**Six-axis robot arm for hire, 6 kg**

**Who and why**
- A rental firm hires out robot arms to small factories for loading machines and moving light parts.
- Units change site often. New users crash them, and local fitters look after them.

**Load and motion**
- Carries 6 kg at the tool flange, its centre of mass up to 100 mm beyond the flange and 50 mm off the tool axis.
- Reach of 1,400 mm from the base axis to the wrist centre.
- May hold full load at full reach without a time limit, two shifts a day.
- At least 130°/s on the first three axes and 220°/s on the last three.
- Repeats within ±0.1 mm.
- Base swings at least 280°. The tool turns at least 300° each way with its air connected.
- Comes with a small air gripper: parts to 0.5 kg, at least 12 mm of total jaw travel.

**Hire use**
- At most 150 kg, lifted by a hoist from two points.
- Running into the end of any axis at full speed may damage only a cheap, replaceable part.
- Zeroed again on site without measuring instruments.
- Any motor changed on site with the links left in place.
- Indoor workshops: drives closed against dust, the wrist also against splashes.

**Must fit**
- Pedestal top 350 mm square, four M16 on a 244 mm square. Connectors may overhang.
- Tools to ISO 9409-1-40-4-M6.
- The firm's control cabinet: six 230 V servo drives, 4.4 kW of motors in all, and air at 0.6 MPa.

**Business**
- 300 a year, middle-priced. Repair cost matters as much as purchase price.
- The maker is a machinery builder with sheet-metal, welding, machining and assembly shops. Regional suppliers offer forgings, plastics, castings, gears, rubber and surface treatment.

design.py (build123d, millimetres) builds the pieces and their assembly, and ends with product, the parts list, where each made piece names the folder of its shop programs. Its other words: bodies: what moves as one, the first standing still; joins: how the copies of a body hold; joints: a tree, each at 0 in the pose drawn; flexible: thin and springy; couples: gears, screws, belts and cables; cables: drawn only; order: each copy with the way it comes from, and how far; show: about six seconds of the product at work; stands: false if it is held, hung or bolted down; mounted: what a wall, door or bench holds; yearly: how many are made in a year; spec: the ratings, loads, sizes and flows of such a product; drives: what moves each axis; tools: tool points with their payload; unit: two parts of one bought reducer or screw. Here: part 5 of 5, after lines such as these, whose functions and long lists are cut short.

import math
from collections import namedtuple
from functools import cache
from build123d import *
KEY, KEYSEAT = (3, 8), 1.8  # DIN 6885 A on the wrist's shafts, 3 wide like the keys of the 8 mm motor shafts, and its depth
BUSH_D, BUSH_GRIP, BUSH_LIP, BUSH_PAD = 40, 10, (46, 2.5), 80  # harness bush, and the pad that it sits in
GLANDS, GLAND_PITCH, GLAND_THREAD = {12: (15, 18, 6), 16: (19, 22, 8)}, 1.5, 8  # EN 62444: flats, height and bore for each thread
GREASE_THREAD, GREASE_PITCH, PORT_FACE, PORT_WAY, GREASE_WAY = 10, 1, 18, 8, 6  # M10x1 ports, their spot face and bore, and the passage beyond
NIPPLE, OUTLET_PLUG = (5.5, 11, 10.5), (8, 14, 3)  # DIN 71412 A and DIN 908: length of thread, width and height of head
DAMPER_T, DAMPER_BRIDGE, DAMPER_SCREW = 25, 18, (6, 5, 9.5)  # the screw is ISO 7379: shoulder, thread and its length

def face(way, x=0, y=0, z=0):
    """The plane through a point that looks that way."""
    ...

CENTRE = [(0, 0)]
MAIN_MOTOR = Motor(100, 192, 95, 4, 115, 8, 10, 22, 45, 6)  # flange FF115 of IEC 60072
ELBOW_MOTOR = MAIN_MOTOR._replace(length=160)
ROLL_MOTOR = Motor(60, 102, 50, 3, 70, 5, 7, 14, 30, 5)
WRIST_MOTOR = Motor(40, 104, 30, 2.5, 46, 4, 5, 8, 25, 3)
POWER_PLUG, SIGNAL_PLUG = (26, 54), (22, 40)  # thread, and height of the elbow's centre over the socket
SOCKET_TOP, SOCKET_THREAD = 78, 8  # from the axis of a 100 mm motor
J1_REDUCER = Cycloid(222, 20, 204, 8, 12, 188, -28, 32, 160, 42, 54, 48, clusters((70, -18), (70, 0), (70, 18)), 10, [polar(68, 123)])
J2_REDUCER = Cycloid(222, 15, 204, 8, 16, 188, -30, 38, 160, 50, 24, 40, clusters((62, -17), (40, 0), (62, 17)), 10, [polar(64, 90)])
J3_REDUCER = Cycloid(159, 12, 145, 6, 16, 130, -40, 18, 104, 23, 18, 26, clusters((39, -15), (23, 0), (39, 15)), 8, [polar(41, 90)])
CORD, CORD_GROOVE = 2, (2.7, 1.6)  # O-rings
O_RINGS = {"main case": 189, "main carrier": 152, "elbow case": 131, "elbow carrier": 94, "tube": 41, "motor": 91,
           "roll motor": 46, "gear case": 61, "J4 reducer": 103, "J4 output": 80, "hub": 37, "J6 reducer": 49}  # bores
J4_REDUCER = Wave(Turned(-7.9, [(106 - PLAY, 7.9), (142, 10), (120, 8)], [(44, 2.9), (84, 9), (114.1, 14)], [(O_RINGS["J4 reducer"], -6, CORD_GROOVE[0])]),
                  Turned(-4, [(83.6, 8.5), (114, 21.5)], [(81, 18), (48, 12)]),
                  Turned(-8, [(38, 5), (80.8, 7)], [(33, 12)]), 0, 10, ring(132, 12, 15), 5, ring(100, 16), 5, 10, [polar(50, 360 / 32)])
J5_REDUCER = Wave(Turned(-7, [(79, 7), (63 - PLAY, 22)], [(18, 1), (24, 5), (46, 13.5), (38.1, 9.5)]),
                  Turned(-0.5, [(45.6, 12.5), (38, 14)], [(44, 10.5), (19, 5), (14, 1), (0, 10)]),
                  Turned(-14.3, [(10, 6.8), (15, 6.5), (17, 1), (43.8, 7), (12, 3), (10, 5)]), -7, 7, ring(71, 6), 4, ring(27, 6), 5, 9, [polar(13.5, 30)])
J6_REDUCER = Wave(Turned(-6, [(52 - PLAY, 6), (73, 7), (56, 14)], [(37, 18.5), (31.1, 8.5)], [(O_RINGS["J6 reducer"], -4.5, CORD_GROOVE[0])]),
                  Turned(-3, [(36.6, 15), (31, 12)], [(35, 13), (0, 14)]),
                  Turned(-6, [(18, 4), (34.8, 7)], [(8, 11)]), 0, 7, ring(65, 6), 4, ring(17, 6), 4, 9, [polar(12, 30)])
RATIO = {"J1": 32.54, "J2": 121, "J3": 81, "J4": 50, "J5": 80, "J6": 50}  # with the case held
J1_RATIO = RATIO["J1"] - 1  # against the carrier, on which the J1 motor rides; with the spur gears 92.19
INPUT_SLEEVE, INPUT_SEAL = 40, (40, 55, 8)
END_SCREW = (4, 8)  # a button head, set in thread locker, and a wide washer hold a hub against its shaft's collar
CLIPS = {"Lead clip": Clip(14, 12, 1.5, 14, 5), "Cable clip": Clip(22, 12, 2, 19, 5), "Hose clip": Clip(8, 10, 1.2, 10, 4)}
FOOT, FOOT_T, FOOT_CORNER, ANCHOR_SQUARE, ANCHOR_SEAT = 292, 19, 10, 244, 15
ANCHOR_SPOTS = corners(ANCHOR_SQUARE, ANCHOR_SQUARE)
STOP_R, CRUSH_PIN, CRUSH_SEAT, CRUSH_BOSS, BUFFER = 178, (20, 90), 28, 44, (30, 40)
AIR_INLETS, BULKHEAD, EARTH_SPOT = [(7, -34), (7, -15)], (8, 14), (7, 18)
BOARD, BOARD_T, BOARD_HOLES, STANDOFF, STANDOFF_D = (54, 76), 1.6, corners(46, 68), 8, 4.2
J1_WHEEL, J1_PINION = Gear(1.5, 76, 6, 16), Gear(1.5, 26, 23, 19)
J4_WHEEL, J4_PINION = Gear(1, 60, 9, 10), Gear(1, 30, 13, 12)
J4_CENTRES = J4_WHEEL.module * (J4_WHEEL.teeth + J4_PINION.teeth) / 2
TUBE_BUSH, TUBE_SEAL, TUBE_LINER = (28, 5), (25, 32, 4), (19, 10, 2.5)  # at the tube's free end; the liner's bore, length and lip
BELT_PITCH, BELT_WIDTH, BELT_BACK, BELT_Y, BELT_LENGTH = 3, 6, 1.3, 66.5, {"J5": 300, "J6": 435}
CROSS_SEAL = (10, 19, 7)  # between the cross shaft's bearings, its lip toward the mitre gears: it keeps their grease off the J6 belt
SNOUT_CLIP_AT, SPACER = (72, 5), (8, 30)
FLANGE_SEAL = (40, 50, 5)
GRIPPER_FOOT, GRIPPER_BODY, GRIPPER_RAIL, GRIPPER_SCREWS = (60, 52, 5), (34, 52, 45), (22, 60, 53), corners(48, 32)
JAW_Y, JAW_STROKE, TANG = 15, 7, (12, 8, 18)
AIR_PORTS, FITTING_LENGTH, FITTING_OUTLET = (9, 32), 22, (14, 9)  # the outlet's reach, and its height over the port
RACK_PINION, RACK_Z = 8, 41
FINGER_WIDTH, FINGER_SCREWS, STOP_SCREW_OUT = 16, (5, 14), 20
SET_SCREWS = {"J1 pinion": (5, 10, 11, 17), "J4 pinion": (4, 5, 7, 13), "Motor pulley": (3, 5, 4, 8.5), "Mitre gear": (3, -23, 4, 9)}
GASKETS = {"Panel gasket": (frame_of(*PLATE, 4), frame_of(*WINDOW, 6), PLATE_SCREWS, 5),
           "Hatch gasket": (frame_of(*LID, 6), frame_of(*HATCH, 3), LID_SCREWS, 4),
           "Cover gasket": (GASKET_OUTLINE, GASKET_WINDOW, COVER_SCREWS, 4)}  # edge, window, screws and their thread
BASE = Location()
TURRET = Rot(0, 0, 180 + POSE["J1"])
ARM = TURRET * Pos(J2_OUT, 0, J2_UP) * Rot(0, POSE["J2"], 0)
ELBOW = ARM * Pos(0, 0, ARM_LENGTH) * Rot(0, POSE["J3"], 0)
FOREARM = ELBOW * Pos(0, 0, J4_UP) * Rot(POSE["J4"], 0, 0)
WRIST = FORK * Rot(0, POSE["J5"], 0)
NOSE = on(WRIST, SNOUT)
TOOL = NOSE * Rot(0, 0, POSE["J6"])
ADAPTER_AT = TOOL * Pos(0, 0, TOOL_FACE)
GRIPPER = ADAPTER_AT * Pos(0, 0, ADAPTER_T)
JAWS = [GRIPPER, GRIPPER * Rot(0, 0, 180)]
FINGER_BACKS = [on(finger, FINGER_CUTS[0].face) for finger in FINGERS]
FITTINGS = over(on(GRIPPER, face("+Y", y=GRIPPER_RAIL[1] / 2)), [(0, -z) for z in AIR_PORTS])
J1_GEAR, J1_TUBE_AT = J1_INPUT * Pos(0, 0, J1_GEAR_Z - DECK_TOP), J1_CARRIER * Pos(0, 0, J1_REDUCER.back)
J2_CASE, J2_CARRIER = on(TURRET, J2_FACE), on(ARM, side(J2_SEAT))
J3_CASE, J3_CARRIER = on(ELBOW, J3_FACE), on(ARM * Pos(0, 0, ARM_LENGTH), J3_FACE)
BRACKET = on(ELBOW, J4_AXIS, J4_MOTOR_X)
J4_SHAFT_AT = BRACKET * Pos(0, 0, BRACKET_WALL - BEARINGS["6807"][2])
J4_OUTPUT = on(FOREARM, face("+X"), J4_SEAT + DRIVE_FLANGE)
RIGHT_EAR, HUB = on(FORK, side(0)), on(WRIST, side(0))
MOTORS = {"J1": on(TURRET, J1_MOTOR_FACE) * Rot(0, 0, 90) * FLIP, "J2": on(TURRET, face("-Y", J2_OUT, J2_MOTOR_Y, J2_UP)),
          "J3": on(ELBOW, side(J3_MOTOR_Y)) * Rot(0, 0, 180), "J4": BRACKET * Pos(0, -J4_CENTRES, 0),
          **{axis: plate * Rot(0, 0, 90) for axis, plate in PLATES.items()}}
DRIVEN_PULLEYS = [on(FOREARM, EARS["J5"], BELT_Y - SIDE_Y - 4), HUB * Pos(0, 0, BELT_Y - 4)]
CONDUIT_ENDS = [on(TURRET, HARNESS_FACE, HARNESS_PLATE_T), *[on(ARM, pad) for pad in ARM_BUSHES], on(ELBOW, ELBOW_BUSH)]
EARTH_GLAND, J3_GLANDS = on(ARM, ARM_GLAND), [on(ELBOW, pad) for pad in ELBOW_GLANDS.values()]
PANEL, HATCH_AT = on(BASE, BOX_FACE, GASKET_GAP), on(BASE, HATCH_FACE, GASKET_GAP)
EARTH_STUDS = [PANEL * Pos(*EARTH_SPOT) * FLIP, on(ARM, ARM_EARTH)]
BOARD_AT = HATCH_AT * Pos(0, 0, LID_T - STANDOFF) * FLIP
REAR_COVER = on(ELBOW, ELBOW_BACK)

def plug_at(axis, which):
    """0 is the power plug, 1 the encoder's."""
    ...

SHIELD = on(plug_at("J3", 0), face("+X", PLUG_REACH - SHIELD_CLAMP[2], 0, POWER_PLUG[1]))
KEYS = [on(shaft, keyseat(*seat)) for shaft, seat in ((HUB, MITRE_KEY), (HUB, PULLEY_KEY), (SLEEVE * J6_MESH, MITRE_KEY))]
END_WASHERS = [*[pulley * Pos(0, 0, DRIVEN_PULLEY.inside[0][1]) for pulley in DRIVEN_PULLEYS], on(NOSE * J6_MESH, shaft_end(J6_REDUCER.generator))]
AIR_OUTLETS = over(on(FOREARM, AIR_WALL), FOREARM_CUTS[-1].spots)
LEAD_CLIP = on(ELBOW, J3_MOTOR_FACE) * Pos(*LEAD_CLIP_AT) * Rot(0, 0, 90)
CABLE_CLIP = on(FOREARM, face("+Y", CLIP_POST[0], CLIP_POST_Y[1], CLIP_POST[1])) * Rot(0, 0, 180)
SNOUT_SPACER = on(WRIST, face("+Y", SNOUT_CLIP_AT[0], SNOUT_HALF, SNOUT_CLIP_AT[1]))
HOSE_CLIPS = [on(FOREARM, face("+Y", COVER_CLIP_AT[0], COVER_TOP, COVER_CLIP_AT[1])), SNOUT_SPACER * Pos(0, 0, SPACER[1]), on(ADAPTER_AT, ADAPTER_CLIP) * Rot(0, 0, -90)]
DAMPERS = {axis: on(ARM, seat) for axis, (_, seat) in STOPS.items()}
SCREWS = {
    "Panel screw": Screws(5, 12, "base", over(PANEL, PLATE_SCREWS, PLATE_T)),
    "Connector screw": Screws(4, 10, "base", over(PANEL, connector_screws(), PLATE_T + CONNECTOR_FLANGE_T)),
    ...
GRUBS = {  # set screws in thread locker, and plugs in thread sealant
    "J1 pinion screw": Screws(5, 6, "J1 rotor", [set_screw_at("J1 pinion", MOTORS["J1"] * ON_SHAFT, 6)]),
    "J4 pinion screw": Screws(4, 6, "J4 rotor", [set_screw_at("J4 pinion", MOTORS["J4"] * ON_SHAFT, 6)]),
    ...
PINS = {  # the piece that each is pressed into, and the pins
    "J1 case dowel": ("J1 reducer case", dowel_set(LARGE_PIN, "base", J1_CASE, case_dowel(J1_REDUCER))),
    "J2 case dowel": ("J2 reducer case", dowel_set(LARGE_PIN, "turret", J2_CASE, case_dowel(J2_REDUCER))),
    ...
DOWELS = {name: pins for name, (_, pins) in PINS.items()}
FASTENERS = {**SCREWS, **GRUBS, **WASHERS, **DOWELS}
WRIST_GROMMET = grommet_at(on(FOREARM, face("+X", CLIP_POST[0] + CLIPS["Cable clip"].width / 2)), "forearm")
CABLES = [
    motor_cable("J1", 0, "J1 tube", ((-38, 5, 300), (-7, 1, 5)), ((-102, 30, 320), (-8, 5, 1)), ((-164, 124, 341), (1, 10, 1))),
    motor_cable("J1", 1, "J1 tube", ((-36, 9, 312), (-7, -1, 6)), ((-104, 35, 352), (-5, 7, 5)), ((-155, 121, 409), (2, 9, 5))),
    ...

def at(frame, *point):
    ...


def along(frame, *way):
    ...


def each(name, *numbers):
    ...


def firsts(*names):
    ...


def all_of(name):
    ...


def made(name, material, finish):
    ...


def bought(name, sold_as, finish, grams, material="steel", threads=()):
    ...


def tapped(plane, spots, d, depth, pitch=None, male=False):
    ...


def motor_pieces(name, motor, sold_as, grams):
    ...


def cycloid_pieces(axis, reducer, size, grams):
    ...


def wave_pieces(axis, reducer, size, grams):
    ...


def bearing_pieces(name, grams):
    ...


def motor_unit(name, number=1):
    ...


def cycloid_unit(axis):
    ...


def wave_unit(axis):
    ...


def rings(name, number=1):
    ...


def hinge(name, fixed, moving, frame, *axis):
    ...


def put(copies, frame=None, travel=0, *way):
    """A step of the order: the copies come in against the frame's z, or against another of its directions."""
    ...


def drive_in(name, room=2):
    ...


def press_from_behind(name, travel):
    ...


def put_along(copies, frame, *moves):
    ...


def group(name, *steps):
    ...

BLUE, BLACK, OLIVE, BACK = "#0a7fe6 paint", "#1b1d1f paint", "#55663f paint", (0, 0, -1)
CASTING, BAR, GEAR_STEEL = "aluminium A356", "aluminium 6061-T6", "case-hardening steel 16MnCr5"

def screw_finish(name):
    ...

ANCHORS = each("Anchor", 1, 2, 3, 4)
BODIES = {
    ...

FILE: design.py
    "flange": [*firsts("Tool flange", "J6 flexspline", "Adapter plate", "Gripper body"), *each("Air fitting", 1, 2), "Hose clip-3"],
    "front jaw": ["Gripper jaw-1", "Finger-1", "Lock nut-1"],
    "jaw pinion": ["Gripper pinion-1"],
    "rear jaw": ["Gripper jaw-2", "Finger-2", "Lock nut-2"],
    "J1 input": firsts("J1 input gear", "J1 centre gear", "Bearing 6910 inner"),
    "J1 rotor": firsts("Main motor rotor", "J1 pinion"),
    "J2 rotor": ["Main motor rotor-2", "J2 input gear-1"],
    "J3 rotor": firsts("Elbow motor rotor", "J3 input gear"),
    "J4 input": [*firsts("J4 hollow shaft", "J4 wave generator", "Circlip"), *each("Bearing 6807 inner", 1, 2)],
    "J4 rotor": firsts("Roll motor rotor", "J4 pinion"),
    "J5 input": firsts("J5 wave generator", "Driven pulley", "End washer", "End screw"),
    "J5 rotor": [*firsts("Wrist motor rotor", "Motor pulley"), *each("Pulley flange", 1, 2)],
    "J6 input": [*firsts("J6 shaft", "J6 wave generator"), "Mitre gear-2", "Key-3", "End washer-3", "End screw-3", *each("Bearing 6900 inner", 3, 4)],
    "cross shaft": [*firsts("Cross shaft", "Mitre gear"), "Driven pulley-2", "End washer-2", "End screw-2", *each("Key", 1, 2), *each("Bearing 6900 inner", 1, 2)],
    "J6 rotor": ["Wrist motor rotor-2", "Motor pulley-2", *each("Pulley flange", 3, 4)]}


def end_steps(number):
    return [put(each("End washer", number), END_WASHERS[number - 1], 10), put(each("End screw", number), END_WASHERS[number - 1], 12)]


def small_plugs(number):
    return [f"Small plug-{number}", f"Small encoder plug-{number}"]


def wrist_motor_steps(axis, number):
    motor, name = MOTORS[axis], f"{axis} motor"
    return [group(f"{axis} pulley", put(each("Motor pulley", number)), put(each("Pulley flange", 2 * number - 1), motor, 14, *BACK), put(each("Pulley flange", 2 * number), motor, 5)),
            group(name, put(motor_unit("Wrist motor", number)), put(each("Motor plate", number), motor, 30), drive_in(f"{axis} motor screw"),
                  put([f"@{axis} pulley"], motor, 30), drive_in(f"{axis} motor pulley screw"), put(small_plugs(number + 1), motor, 10, 0, 1, 0)),
            put(each("Driven pulley", number), motor, 15), *end_steps(number),
            put(["@" + name], motor, 130), drive_in(f"{axis} plate screw"),
            {"put": [f"{axis} belt-1"], "in_place": "wound"}]  # the endless belt is slipped on, and the plate is drawn back in its slots


def plug_steps(axis):
    return [put([f"Power plug-{axis[1]}", f"Encoder plug-{axis[1]}"], plug_at(axis, 0), 15)]


def conduit_steps(number, elbow):
    end = CONDUIT_ENDS[number - 1]
    return [put(each("Harness bush", number), end, 15), put([elbow], end, 10)]


ORDER = [
    put("Base"),
    group("J1 reducer", put(cycloid_unit("J1")), press_from_behind("J1 case dowel", 50), put("Main case O-ring", BASE, 35, *BACK), put("Main carrier O-ring", BASE, 15), drive_in("J1 dowel")),
    put(["@J1 reducer"], BASE, 80), drive_in("J1 case screw"),
    put("J1 centre gear", BASE, 10), drive_in("J1 gear screw"), put(rings("6910"), BASE, 15),
    put("Turret", BASE, 60), drive_in("Turret washer", 10), drive_in("Turret screw"), put(firsts("Grease nipple", "Outlet plug"), TURRET, 12, 0, 1, 0),
    drive_in("J1 stop pin"), put("Buffer", BASE, 45),
    group("J1 tube", put("J1 cable tube"), put(["Tube O-ring-2"], BASE, 130), put("Tube O-ring", BASE, 20)), put(["@J1 tube"], BASE, 260, *BACK), drive_in("J1 tube screw"),
    put("J1 grommet", BASE, 15), group("harness plate", put("Harness plate"), *conduit_steps(1, "Conduit elbow-1"), drive_in("Turret conduit screw")),
    put(["@harness plate"], BASE, 10), drive_in("Harness plate screw"),
    group("J1 motor", put(motor_unit("Main motor", 1)), put("J1 pinion", MOTORS["J1"], 45), drive_in("J1 pinion screw")),
    put("Motor O-ring", BASE, 10), put(["@J1 motor"], BASE, 400), drive_in("J1 motor screw"),
    group("J2 reducer", put(cycloid_unit("J2")), press_from_behind("J2 case dowel", 50), put(["Main case O-ring-2"], J2_CASE, 60, *BACK), put(["Main carrier O-ring-2"], J2_CASE, 10), drive_in("J2 dowel")),
    put(["@J2 reducer"], J2_CASE, 180), drive_in("J2 case screw"), put("Input seal", J2_CASE, 30, *BACK), drive_in("J2 grease plug"),
    put(motor_unit("Main motor", 2), J2_CASE, 60, *BACK), drive_in("J2 motor screw"), drive_in("J2 draw bolt"),
    group("arm", put("Lower arm"), put(firsts("J2 damper", "J3 damper"), DAMPERS["J2"], 25), put(each("Damper screw", 1, 2, 3, 4), DAMPERS["J2"], 32), drive_in("Arm grease plug", 25),
          *conduit_steps(2, "Conduit half elbow-1"), *conduit_steps(3, "Conduit elbow-2"), drive_in("Arm conduit screw"), put("Small gland", EARTH_GLAND, 10),
          put(["Earth washer-2"], EARTH_STUDS[1], 10), put(["Earth lug-2"], EARTH_STUDS[1], 10), drive_in("Arm earth screw")),
    put(["@arm"], J2_CASE, 60), drive_in("Shoulder washer", 25), drive_in("Shoulder screw"),

    group("J3 reducer", put(cycloid_unit("J3")), press_from_behind("J3 case dowel", 50), put("Elbow case O-ring", J3_CASE, 100, *BACK), put("Elbow carrier O-ring", J3_CASE, 10), drive_in("J3 dowel")),
    group("elbow", put("Elbow housing"), put(["@J3 reducer"], J3_CASE, 120), drive_in("J3 case screw"), put(["Input seal-2"], J3_CASE, 30, *BACK),
          drive_in("J3 grease plug"), drive_in("Lifting plug"), put(motor_unit("Elbow motor"), J3_CASE, 60, *BACK), drive_in("J3 motor screw"), drive_in("J3 draw bolt"),
          *conduit_steps(4, "Conduit elbow-3"), drive_in("Elbow conduit screw"), put(["Large gland-1", "Small gland-2"], J3_GLANDS[0], 10),
          put("Lead clip", LEAD_CLIP, 10), drive_in("Lead clip screw")),
    put(["@elbow"], J3_CASE, 80, *BACK), drive_in("Elbow washer", 35), drive_in("Elbow screw"),
    group("J4 rotor", put(motor_unit("Roll motor")), put("J4 pinion", BRACKET, 30), drive_in("J4 pinion screw")),
    group("J4 motor", put("J4 motor bracket"), put("Tube bush", BRACKET, 15, *BACK), put("Tube seal", BRACKET, 10, *BACK), drive_in("J4 grease plug"),
          put("Roll motor O-ring", BRACKET, 10, *BACK), put(["@J4 rotor"], BRACKET, 35, *BACK), drive_in("J4 motor screw")),
    group("J4 shaft", put("J4 hollow shaft"), put(rings("6807", 1), BRACKET, 10, *BACK)),
    group("J4 reducer", put(wave_unit("J4")[:2]), put("J4 reducer O-ring", BRACKET, 10, *BACK), put("J4 output O-ring", BRACKET, 10)),
    group("J4 drive", put("J4 drive housing"), put("Gear case O-ring", BRACKET, 10, *BACK), put(["@J4 shaft"], BRACKET, 160, *BACK), put(rings("6807", 2), BRACKET, 30),
          put("J4 wave generator", BRACKET, 20), put("Circlip", BRACKET, 10), put(["@J4 motor"], BRACKET, 35, *BACK), drive_in("Bracket screw"), put(["@J4 reducer"], BRACKET, 25)),
    put_along(["@J4 drive"], ELBOW, (31, 0, 0), (10, 0, J4_CENTRES / 2), (300, 0, 0)), drive_in("J4 case screw"), put(small_plugs(1), BRACKET, 10, 0, 1, 0),
    group("J4 tube", put("J4 cable tube"), put("Tube liner", BRACKET, 12, *BACK), put(["Tube liner-2"], BRACKET, 12)),
    group("wrist clamp", put("Cable clip"), put("Wrist grommet", WRIST_GROMMET, 15)),
    group("forearm", put("Forearm"), press_from_behind("J4 dowel", 12), put(["@J4 tube"], BRACKET, 22, *BACK), put(each("Air bulkhead", 3, 4), AIR_OUTLETS[0], 12), put(["@wrist clamp"], CABLE_CLIP, 80), drive_in("Cable clip screw")),
    put(["@forearm"], BRACKET, 215),
    *[put_along([copy], J4_OUTPUT, (0, 0, 18), (x, y, 0)) for copy, (x, y) in zip(all_of("Forearm screw"), J4_REDUCER.taps)],

    group("wrist", put("Wrist body"), press_from_behind("J5 dowel", 25)), put(["@wrist"], FOREARM, 130, 1, 0, 0), group("J5 reducer", put(wave_unit("J5"))),
    put(["@J5 reducer"], HUB, 40, *BACK), drive_in("J5 case screw"), drive_in("Wrist screw"),
    group("cross shaft", put("Cross shaft"), put(rings("6900", 2), HUB, 50, *BACK)),
    group("hub", put("Wrist hub"), put("Hub O-ring", HUB, 10, *BACK), put("Cross seal", HUB, 20, *BACK), put(["@cross shaft"], HUB, 50), put(rings("6900", 1), HUB, 30, *BACK),
          put(each("Key", 1, 2), KEYS[0], 5), put("Mitre gear", HUB, 20, *BACK), drive_in("Cross mitre screw"), put(rings("6806"), HUB, 30)),
    put(["@hub"], HUB, 60), drive_in("Hub screw"), put("Bearing carrier", HUB, 30), drive_in("Carrier screw"),
    group("J6 shaft", put("J6 shaft"), put(rings("6900", 4), NOSE, 80, *BACK)),
    group("sleeve", put("J6 sleeve"), put(["@J6 shaft"], NOSE, 80), put(rings("6900", 3), NOSE, 30, *BACK),
          put(["Key-3"], KEYS[2], 5), put(["Mitre gear-2"], NOSE, 20, *BACK), drive_in("J6 mitre screw")),
    put(["@sleeve"], NOSE, 100), drive_in("Sleeve screw"), put("J6 wave generator", NOSE, 20), *end_steps(3),
    group("J6 reducer", put(wave_unit("J6")[:2]), put("J6 reducer O-ring", NOSE, 10, *BACK), drive_in("J6 dowel")), put(["@J6 reducer"], NOSE, 20),
    put("Nose cap", NOSE, 35), drive_in("Nose screw"), put("Flange seal", NOSE, 10),
    group("tool flange", put("Tool flange"), drive_in("Dowel")), put(["@tool flange"], NOSE, 15), drive_in("Flange screw"),
    *[put([copy], place, 10) for copy, place in zip(all_of("Wrist grease plug"), GRUBS["Wrist grease plug"].places)],
    *wrist_motor_steps("J5", 1), *wrist_motor_steps("J6", 2),

    *plug_steps("J1"), *plug_steps("J2"), *plug_steps("J3"), put("Shield clamp", SHIELD, 20),
    put("Cover gasket", HUB, 30, *BACK), put("Left cover", HUB, 30, *BACK), drive_in("Left cover screw"),
    put(["Cover gasket-2"], HUB, 30), put("Right cover", HUB, 30), drive_in("Right cover screw"),
    put("Elbow gasket", REAR_COVER, 10), put("Elbow cover", REAR_COVER, 15), drive_in("Elbow cover screw"),
    put_along(["Harness tongue-1"], BASE, (0, 0, 12), (175, 0, 0)), drive_in("Tongue screw"), {"put": ["Cable tie-1"], "in_place": "tied"},
    group("panel", put("Connector plate"), put(firsts("Connector", "Signal connector"), PANEL, 25), drive_in("Connector screw"), put(each("Air bulkhead", 1, 2), PANEL, 12), drive_in("Earth screw"),
          put("Earth washer", EARTH_STUDS[0], 12), put("Earth lug", EARTH_STUDS[0], 12), put("Earth nut", EARTH_STUDS[0], 12)),
    put("Panel gasket", PANEL, 10), put(["@panel"], PANEL, 30), drive_in("Panel screw"),
    group("battery", put("Battery cover"), put(each("Standoff", 1, 2, 3, 4), HATCH_AT, 12), put("Battery board", BOARD_AT, 10), drive_in("Board screw")),
    put("Hatch gasket", HATCH_AT, 10), put(["@battery"], HATCH_AT, 40), drive_in("Hatch screw"),
    group("adapter", put("Adapter plate"), drive_in("Gripper dowel")), put(["@adapter"], TOOL, 15), drive_in("Adapter screw"),
    put(["Gripper body-1", "Gripper pinion-1", *each("Gripper jaw", 1, 2)], TOOL, 15), drive_in("Gripper screw"), put(each("Air fitting", 1, 2), FITTINGS[0], 8),
    put(each("Finger", 1, 2), TOOL, 20), drive_in("Front finger screw"), drive_in("Rear finger screw"),
    *[step for k, jaw in enumerate(("Front", "Rear")) for step in (
        group(jaw + " stop", put(jaw + " stop screw"), put(each("Lock nut", k + 1), FINGER_BACKS[k], 18, *BACK)), put([f"@{jaw} stop"], FINGER_BACKS[k], 18))],
    put("Spacer", SNOUT_SPACER, 10),
    *[step for k, link in enumerate(("Forearm", "Wrist", "Adapter")) for step in (put(each("Hose clip", k + 1), HOSE_CLIPS[k], 10), drive_in(link + " clip screw"))],
    *[put_along([copy], BASE, (0, 0, 20), (0, y, 0)) for copy, (_, y) in zip(ANCHORS, ANCHOR_SPOTS)]]

GRIPPER_NAME = "pneumatic gripper cylinder, 20 mm bore, two jaws on a rack and pinion set"
product = {
    "name": "Six-axis industrial robot arm, 6 kg, 1400 mm",
    "yearly": 300,
    "pieces": {
        **made("Base", "ductile iron", BLACK),
        **{name: piece for part in ("Turret", "Lower arm", "Elbow housing", "Elbow cover", "Forearm", "Right cover", "Left cover", "Wrist body") for name, piece in made(part, CASTING, BLUE).items()},
        **made("J4 drive housing", CASTING, "aluminium"), **made("Nose cap", BAR, BLUE), **made("J2 damper", "TPU", "#0a66c2 plastic"), **made("J3 damper", "TPU", "#0a66c2 plastic"),
        **made("J1 centre gear", GEAR_STEEL, "steel"), **made("J1 pinion", GEAR_STEEL, "steel"), **made("J4 pinion", GEAR_STEEL, "steel"), **made("J4 hollow shaft", GEAR_STEEL, "steel"),
        **made("J1 cable tube", "steel C45", "steel"), **made("Wrist hub", "steel C45", "steel"), **made("Cross shaft", "steel C45", "steel"), **made("J6 shaft", "steel C45", "steel"),
        **made("Tool flange", "steel C45", "blackened steel"), **made("Adapter plate", BAR, "#2a2d30 paint"),
        **{name: piece for part in ("J4 motor bracket", "J4 cable tube", "Motor pulley", "Pulley flange", "Driven pulley", "Bearing carrier", "J6 sleeve", "Finger")
           for name, piece in made(part, BAR, "aluminium").items()},
        **made("Connector plate", "mild steel S235", "zinc steel"), **made("Battery cover", "mild steel S235", BLACK), **made("Motor plate", "mild steel S235", "zinc steel"),
        **made("Harness plate", "aluminium 5052-H32", BLUE), **made("Harness tongue", "mild steel S235", "zinc steel"), **made("Battery board", "FR4", "green plastic"),
        **{name: piece for part in (*GASKETS, "Elbow gasket") for name, piece in made(part, "rubber NBR", "black rubber").items()},
        **motor_pieces("Main motor", MAIN_MOTOR, "AC servo motor 1.5 kW 230 V 4.9 Nm 3000 rpm with 24 V brake, absolute encoder and shaft seal", 6200),
        **motor_pieces("Elbow motor", ELBOW_MOTOR, "AC servo motor 1 kW 230 V 3.2 Nm 3000 rpm with 24 V brake, absolute encoder and shaft seal", 5100),
        **motor_pieces("Roll motor", ROLL_MOTOR, "AC servo motor 200 W 230 V 0.64 Nm 3000 rpm (6000 at most) with 24 V brake, absolute encoder and shaft seal", 1300),
        **motor_pieces("Wrist motor", WRIST_MOTOR, "AC servo motor 100 W 230 V 0.32 Nm 3000 rpm (6000 at most) with 24 V brake, absolute encoder and shaft seal", 650),
        **cycloid_pieces("J1", J1_REDUCER, "50C", (3550, 290, 6400, 2450, 530)), **cycloid_pieces("J2", J2_REDUCER, "80E", (3250, 290, 6300, 2400, 450)),
        **cycloid_pieces("J3", J3_REDUCER, "42N", (1720, 150, 2500, 1240, 400)),
        **wave_pieces("J4", J4_REDUCER, 32, (940, 1350, 260)), **wave_pieces("J5", J5_REDUCER, 17, (450, 150, 80)), **wave_pieces("J6", J6_REDUCER, 14, (370, 100, 50)),
        **bearing_pieces("6910", 130), **bearing_pieces("6807", 28), **bearing_pieces("6806", 24), **bearing_pieces("6900", 10),
        **bought("Mitre gear", "hardened mitre gear, module 1.25, 20 teeth, with keyway", "blackened steel", 30, "steel", tapped(face("-X", -9, 0, SET_SCREWS["Mitre gear"][1]), CENTRE, 3, 5)),
        **{name: piece for axis, length in BELT_LENGTH.items() for name, piece in bought(f"{axis} belt", f"toothed belt {length}-3M-6", "black rubber", round(length / 65), "rubber").items()},
        **bought("Input seal", "radial shaft seal {}x{}x{}".format(*INPUT_SEAL), "black rubber", 15, "rubber NBR"),
        **bought("Flange seal", "radial shaft seal {}x{}x{}".format(*FLANGE_SEAL), "black rubber", 6, "rubber NBR"),
        **bought("Tube seal", "radial shaft seal {}x{}x{}".format(*TUBE_SEAL), "black rubber", 2, "rubber NBR"),
        **bought("Cross seal", "radial shaft seal {}x{}x{}".format(*CROSS_SEAL), "black rubber", 3, "rubber NBR"),
        **{f"{name[0].upper()}{name[1:]} O-ring": {"bought": f"ORING {bore}x{CORD}"} for name, bore in O_RINGS.items()},
        **bought("Harness bush", f"slit multi-cable strain relief grommet for a {BUSH_D} mm hole", "black rubber", 15, "rubber EPDM"),
        **bought("J1 grommet", "slit multi-cable strain relief grommet for a 38 mm bore", "black rubber", 12, "rubber EPDM"),
        **bought("Wrist grommet", "slit multi-cable strain relief grommet for a 22 mm clip", "black rubber", 4, "rubber EPDM"),
        **bought("Conduit elbow", "flanged 90 degree elbow for corrugated conduit NW29", "black plastic", 40, "PA6"),
        **bought("Conduit half elbow", "flanged 45 degree elbow for corrugated conduit NW29", "black plastic", 30, "PA6"),
        **{name: bought(name, f"cable gland M{thread}x{GLAND_PITCH} for {grips} mm", "black plastic", grams, "PA6", tapped(Plane.XY, CENTRE, thread, GLAND_THREAD, GLAND_PITCH, True))[name]
           for name, thread, grips, grams in (("Small gland", 12, "2.5 to 6.5", 4), ("Large gland", 16, "5 to 10", 7))},
        **bought("Grease nipple", "grease nipple DIN 71412 A, M10x1", "zinc steel", 7, "steel", tapped(Plane.XY, CENTRE, GREASE_THREAD, NIPPLE[0], GREASE_PITCH, True)),
        **bought("Outlet plug", "screw plug DIN 908, M10x1, with seal", "zinc steel", 7, "steel", tapped(Plane.XY, CENTRE, GREASE_THREAD, OUTLET_PLUG[0], GREASE_PITCH, True)),
        **bought("Damper screw", f"shoulder screw ISO 7379 {DAMPER_SCREW[0]} x {DAMPER_T}", "blackened steel", 8, "steel", tapped(Plane.XY, CENTRE, *DAMPER_SCREW[1:], male=True)),
        **{name: bought(name, f"rubber-lined P-clip, {clip.bore} mm", "black rubber", round(clip.bore * clip.width / 22), "rubber EPDM")[name] for name, clip in CLIPS.items()},
        **bought("Spacer", "spacer sleeve {}x{} for M4".format(*SPACER), "aluminium", 2, "aluminium"),
        **bought("Tube liner", "push-in cable protection bush for a 22 mm bore", "black plastic", 2, "PA6"),
        **bought("Tube bush", "polymer plain bearing 25x28x5", "grey plastic", 1, "acetal (POM)"),
        **bought("Anchor", "M16 anchor with its washer", "blackened steel", 95),
        **bought("Turret washer", "bonded sealing washer for M10", "zinc steel", 1.9),
        **bought("Shoulder washer", "hardened washer for M10, 22 x 3", "blackened steel", 7), **bought("Elbow washer", "hardened washer for M8, 17 x 3", "blackened steel", 4),
        **bought("End washer", "wide washer ISO 7093 for M4", "zinc steel", 0.8), "End screw": {"bought": "ISO7380 M{}x{}".format(*END_SCREW), "finish": "blackened steel"},
        **bought("Key", "parallel key DIN 6885 A {0}x{0}x{1}".format(*KEY), "steel", 0.5),
        "Circlip": {**bought("Circlip", "circlip DIN 471 33 x 1.5", "blackened steel", 3.7, "spring steel")["Circlip"], "flexible": True},
        **bought("Cable tie", "cable tie 7.6 x 200", "black plastic", 3, "PA6"),
        **bought("Buffer", "polyurethane buffer sleeve {} x {}".format(*BUFFER), "black rubber", 19, "TPU"),
        **bought("Power plug", "keyed right-angle circular plug, 4 poles of 30 A for the motor and 4 of 7 A for its brake", OLIVE, 140, "aluminium", tapped(Plane.XY, CENTRE, POWER_PLUG[0], SOCKET_THREAD, 1.5)),
        **bought("Encoder plug", "keyed right-angle circular plug, 10 poles, encoder", OLIVE, 90, "aluminium", tapped(Plane.XY, CENTRE, SIGNAL_PLUG[0], SOCKET_THREAD, 1.5)),
        **bought("Shield clamp", "screened cable clamp for a circular plug", "aluminium", 70, "aluminium"),
        **bought("Small plug", "keyed and latched oblong servo power plug, 6 poles, 9 A", "black plastic", 4, "PA6"),
        **bought("Small encoder plug", "keyed and latched round encoder plug, 8 poles, 2 A", "grey plastic", 4, "PA6"),
        **bought("Connector", "heavy-duty power connector size 10B, 9 poles of 40 A and 12 of 10 A, with earth, bulkhead housing", "grey paint", 230, "aluminium"),
        **bought("Signal connector", "heavy-duty signal connector size 6B, 34 poles of 5 A, bulkhead housing", "grey paint", 170, "aluminium"),
        **bought("Air bulkhead", "push-in bulkhead fitting for 4 mm tube, M10x1", "nickel", 14, "brass", tapped(Plane.XY, CENTRE, 10, BULKHEAD[0], 1, True)),
        **bought("Air fitting", "push-in elbow throttle fitting for 4 mm tube, M5", "nickel", 10, "brass", tapped(Plane.XY, CENTRE, 5, 5, male=True)),
        **bought("Gripper body", GRIPPER_NAME, "aluminium", 270, "aluminium", tapped(face("+Y", y=GRIPPER_RAIL[1] / 2), [(0, -z) for z in AIR_PORTS], 5, 6)),
        **bought("Gripper jaw", GRIPPER_NAME, "steel", 22, "steel", tapped(face("+Y", y=JAW_Y + TANG[1] / 2), [(0, -GRIPPER_RAIL[2] - z) for z in FINGER_SCREWS], 4, TANG[1])),
        **bought("Gripper pinion", GRIPPER_NAME, "steel", 2), "Lock nut": {"bought": "ISO4032 M4"},
        **bought("Earth washer", "serrated lock washer DIN 6798 for M5", "zinc steel", 0.3), **bought("Earth lug", "crimped ring lug DIN 46234 for M5, 2.5 mm2", "nickel", 1, "copper"),
        "Earth nut": {"bought": "ISO4032 M5"}, "Standoff": {"bought": f"STANDOFF M3x{STANDOFF}"},
        **{name: {"bought": f"ISO2338 {d}x{length}"} for name, (d, length, _, _) in DOWELS.items()},
        **bought("J4 dowel", "diamond locating pin 4 x 10, hardened and ground", "steel", 0.8),
        **{name: {"bought": f"ISO4762 M{d}x{length}", "finish": screw_finish(name)} for name, (d, length, _, _) in SCREWS.items()},
        **{name: {"bought": f"ISO4026 M{d}x{length}", "finish": screw_finish(name)} for name, (d, length, _, _) in GRUBS.items()}},
    "bodies": {body: copies + [copy for name, kind in FASTENERS.items() if kind.body == body for copy in all_of(name)] for body, copies in BODIES.items()},
    "joins": [
        ["J4 cable tube-1", "Forearm-1", "glue"], ["Cable tie-1", "Harness tongue-1", "tie"], ["Tube bush-1", "J4 motor bracket-1", "press"],
        *[[copy, "Base-1", "rests"] for copy in ANCHORS],  # they are screwed into the floor and clamp the foot to it
        ["Shield clamp-1", "Power plug-3", "clamp"],  # screwed onto the plug's back shell
        *[[copy, "Battery cover-1", "press"] for copy in each("Standoff", 1, 2, 3, 4)],  # self-clinching, and the sheet flows into their grooves
        *[[f"Pulley flange-{k + 1}", f"Motor pulley-{k // 2 + 1}", "press"] for k in range(4)],
        *[[f"Harness bush-{k + 1}", holder + "-1", "press"] for k, holder in enumerate(("Harness plate", "Lower arm", "Lower arm", "Elbow housing"))],
        *[[f"{plug}-{k + 1}", f"{motor} stator-{number}", "press"] for plug in ("Small plug", "Small encoder plug")
          for k, (motor, number) in enumerate((("Roll motor", 1), ("Wrist motor", 1), ("Wrist motor", 2)))],  # pushed home and latched
        *[[copy, holder + "-1", "press"] for name, (holder, _) in PINS.items() for copy in all_of(name)],
        ["Buffer-1", "J1 stop pin-1", "press"], ["Wrist grommet-1", "Cable clip-1", "press"], ["Cross seal-1", "Wrist hub-1", "press"],
        *[[copy, "J4 cable tube-1", "press"] for copy in each("Tube liner", 1, 2)], ["J1 grommet-1", "J1 cable tube-1", "press"], ["Tube seal-1", "J4 motor bracket-1", "press"],
        *[[f"Bearing {name} inner-{number}", shaft + "-1", "press"] for name, shaft, numbers in (
            ("6910", "J1 centre gear", [1]), ("6807", "J4 hollow shaft", [1, 2]), ("6806", "Wrist hub", [1]), ("6900", "Cross shaft", [1, 2]), ("6900", "J6 shaft", [3, 4])) for number in numbers],
        ["Input seal-1", "Turret-1", "press"], ["Input seal-2", "Elbow housing-1", "press"], ["Flange seal-1", "Nose cap-1", "press"]],
    "joints": [
        hinge("J1", "base", "turret", TURRET), hinge("J2", "turret", "arm", ARM, 0, 1, 0), hinge("J3", "arm", "elbow", ELBOW, 0, 1, 0),
        hinge("J4", "elbow", "forearm", J4_OUTPUT), hinge("J5", "forearm", "wrist", WRIST, 0, 1, 0), hinge("J6", "wrist", "flange", TOOL),
        *[{"name": name, "type": "slide", "on": "flange", "moves": name, "at": at(jaw, 0, JAW_Y, GRIPPER_RAIL[2]), "axis": along(jaw, 0, -1, 0), "range": [0, JAW_STROKE]}
          for name, jaw in zip(("front jaw", "rear jaw"), JAWS)],
        hinge("jaw pinion", "flange", "jaw pinion", GRIPPER), hinge("J1 input", "turret", "J1 input", J1_GEAR), hinge("J1 rotor", "turret", "J1 rotor", MOTORS["J1"], *BACK),
        hinge("J2 rotor", "turret", "J2 rotor", MOTORS["J2"], *BACK), hinge("J3 rotor", "elbow", "J3 rotor", MOTORS["J3"], *BACK),
        hinge("J4 input", "elbow", "J4 input", J4_SHAFT_AT), hinge("J4 rotor", "elbow", "J4 rotor", MOTORS["J4"]),
        hinge("J5 input", "forearm", "J5 input", DRIVEN_PULLEYS[0]), hinge("J5 rotor", "forearm", "J5 rotor", MOTORS["J5"]),
        hinge("J6 input", "wrist", "J6 input", NOSE), hinge("cross shaft", "wrist", "cross shaft", DRIVEN_PULLEYS[1]), hinge("J6 rotor", "forearm", "J6 rotor", MOTORS["J6"])],
    "couples": [
        *[{"follows": follower, "drive": axis, "ratio": ratio, "between": firsts(f"{axis} input gear", f"{axis} reducer discs"), "unit": True}
          for axis, follower, ratio in (("J1", "J1 input", J1_RATIO), ("J2", "J2 rotor", RATIO["J2"]), ("J3", "J3 rotor", -RATIO["J3"]))],
        *[{"follows": f"{axis} input", "drive": axis, "ratio": -RATIO[axis], "between": firsts(f"{axis} wave generator", f"{axis} flexspline"), "unit": True} for axis in ("J4", "J5", "J6")],
        {"follows": "J1 rotor", "drive": "J1 input", "ratio": -J1_WHEEL.teeth / J1_PINION.teeth, "between": firsts("J1 pinion", "J1 centre gear")},
        {"follows": "J4 rotor", "drive": "J4 input", "ratio": -J4_WHEEL.teeth / J4_PINION.teeth, "between": firsts("J4 pinion", "J4 hollow shaft")},
        {"follows": "J5 rotor", "drive": "J5 input", "between": ["Motor pulley-1", "Driven pulley-1"], "belt": "J5 belt-1"},
        {"follows": "cross shaft", "drive": "J6 input", "ratio": -1, "between": each("Mitre gear", 1, 2)},
        # the J6 motor also turns 4/3 of each degree of J5, which the controller adds
        {"follows": "J6 rotor", "drive": "cross shaft", "between": ["Motor pulley-2", "Driven pulley-2"], "belt": "J6 belt-1"},
        {"follows": "jaw pinion", "drive": "front jaw", "ratio": -360 / math.pi / RACK_PINION, "between": ["Gripper pinion-1", "Gripper jaw-1"], "unit": True},
        {"follows": "rear jaw", "drive": "jaw pinion", "ratio": -math.pi * RACK_PINION / 360, "between": ["Gripper jaw-2", "Gripper pinion-1"], "unit": True}],
    # Rated and peak: the motor's torque (three times that at peak) x ratio x 0.8 (0.7 for strain wave), but no more than the reducer bears:
    # size 17 takes 56 Nm at peak, size 14 takes 7 and 23 Nm. The controller's limits keep the tool off the robot and the floor; it works behind a fence.
    "drives": [
        *[{"joint": axis, "by": [f"{motor} stator-{number}", f"{motor} rotor-{number}"], "rated": rated, "peak": peak, "speed": speed, "brake": True, **({"with": "J5"} if axis == "J6" else {})}
          for axis, motor, number, rated, peak, speed in (("J1", "Main motor", 1, 360, 1080, 163), ("J2", "Main motor", 2, 470, 1400, 148), ("J3", "Elbow motor", 1, 205, 600, 220),
                                                         ("J4", "Roll motor", 1, 45, 134, 250), ("J5", "Wrist motor", 1, 23, 56, 270), ("J6", "Wrist motor", 2, 7, 23, 337))],
        {"joint": "front jaw", "by": ["Gripper body-1", "Gripper jaw-1"], "rated": 60, "peak": 70, "speed": 100}],
    "tools": [{"on": "Tool flange-1", "at": at(ADAPTER_AT), "payload_kg": 6}],

    # Supply, all from the cabinet through the two base connectors, which differ in size:
    #   motor phases, 230 V from six drives: J1 and J2 8.2 A (25 A peak), J3 6.6 A (20 A peak), in 1.5 mm2 on 40 A poles and 30 A plugs;
    #   J4 1.5 A (4.5 A peak), J5 and J6 1.1 A (3.3 A peak), in 0.35 mm2 on 10 A poles and 9 A plugs;
    #   each drive is fused in the cabinet and trips on overload, and each motor's cable has an earth core;
    #   brakes, 24 V, 3.3 A in all, in two circuits with a common return, in the motors' power cables; the stop button's safety relay cuts drives and brakes;
    #   encoders, 5 V 0.15 A and RS-485 from each drive, in a screened cable each, backed by 3.6 V from the battery board;
    #   air, 0.6 MPa from the cabinet's valve, in two 4 mm tubes to the forearm and a twin hose to the gripper;
    #   protective earth, 2.5 mm2, to a stud of its own on the connector plate and to one on the lower arm, which carries no motor.
    # The cables are threaded through links, elbows and conduits before their contacts are pushed into the plugs; the slit grommets are then closed round them.
    "cables": CABLES,
    "order": ORDER,
    "show": [
        {"move": {"J1": -50, "J2": 70, "J3": -25, "J5": -55}, "seconds": 1.3},
        {"move": {"J2": 92, "J3": -35, "J5": -78, "J6": 90}, "seconds": 0.7},
        {"move": {"front jaw": JAW_STROKE}, "seconds": 0.3},
        {"move": {"J1": -130, "J2": 45, "J3": -55, "J4": 90, "J5": -40}, "seconds": 1.1},
        {"move": {"J1": -180, "J2": 80, "J3": -25, "J4": 0, "J5": -76, "J6": -90}, "seconds": 1.0},
        {"move": {"front jaw": 0}, "seconds": 0.3},
        {"move": {"J1": 0, "J2": 0, "J3": 0, "J5": 0, "J6": 0}, "seconds": 1.6}],
    "stands": False,
    "mounted": ["Base-1"],
    "spec": {"grams": 131000,
             "volts": 230, "watts": 4400, "mates": [["Tool flange-1", "PCD 40"], ["Base-1", f"holes {ANCHOR_SQUARE}"]]}}
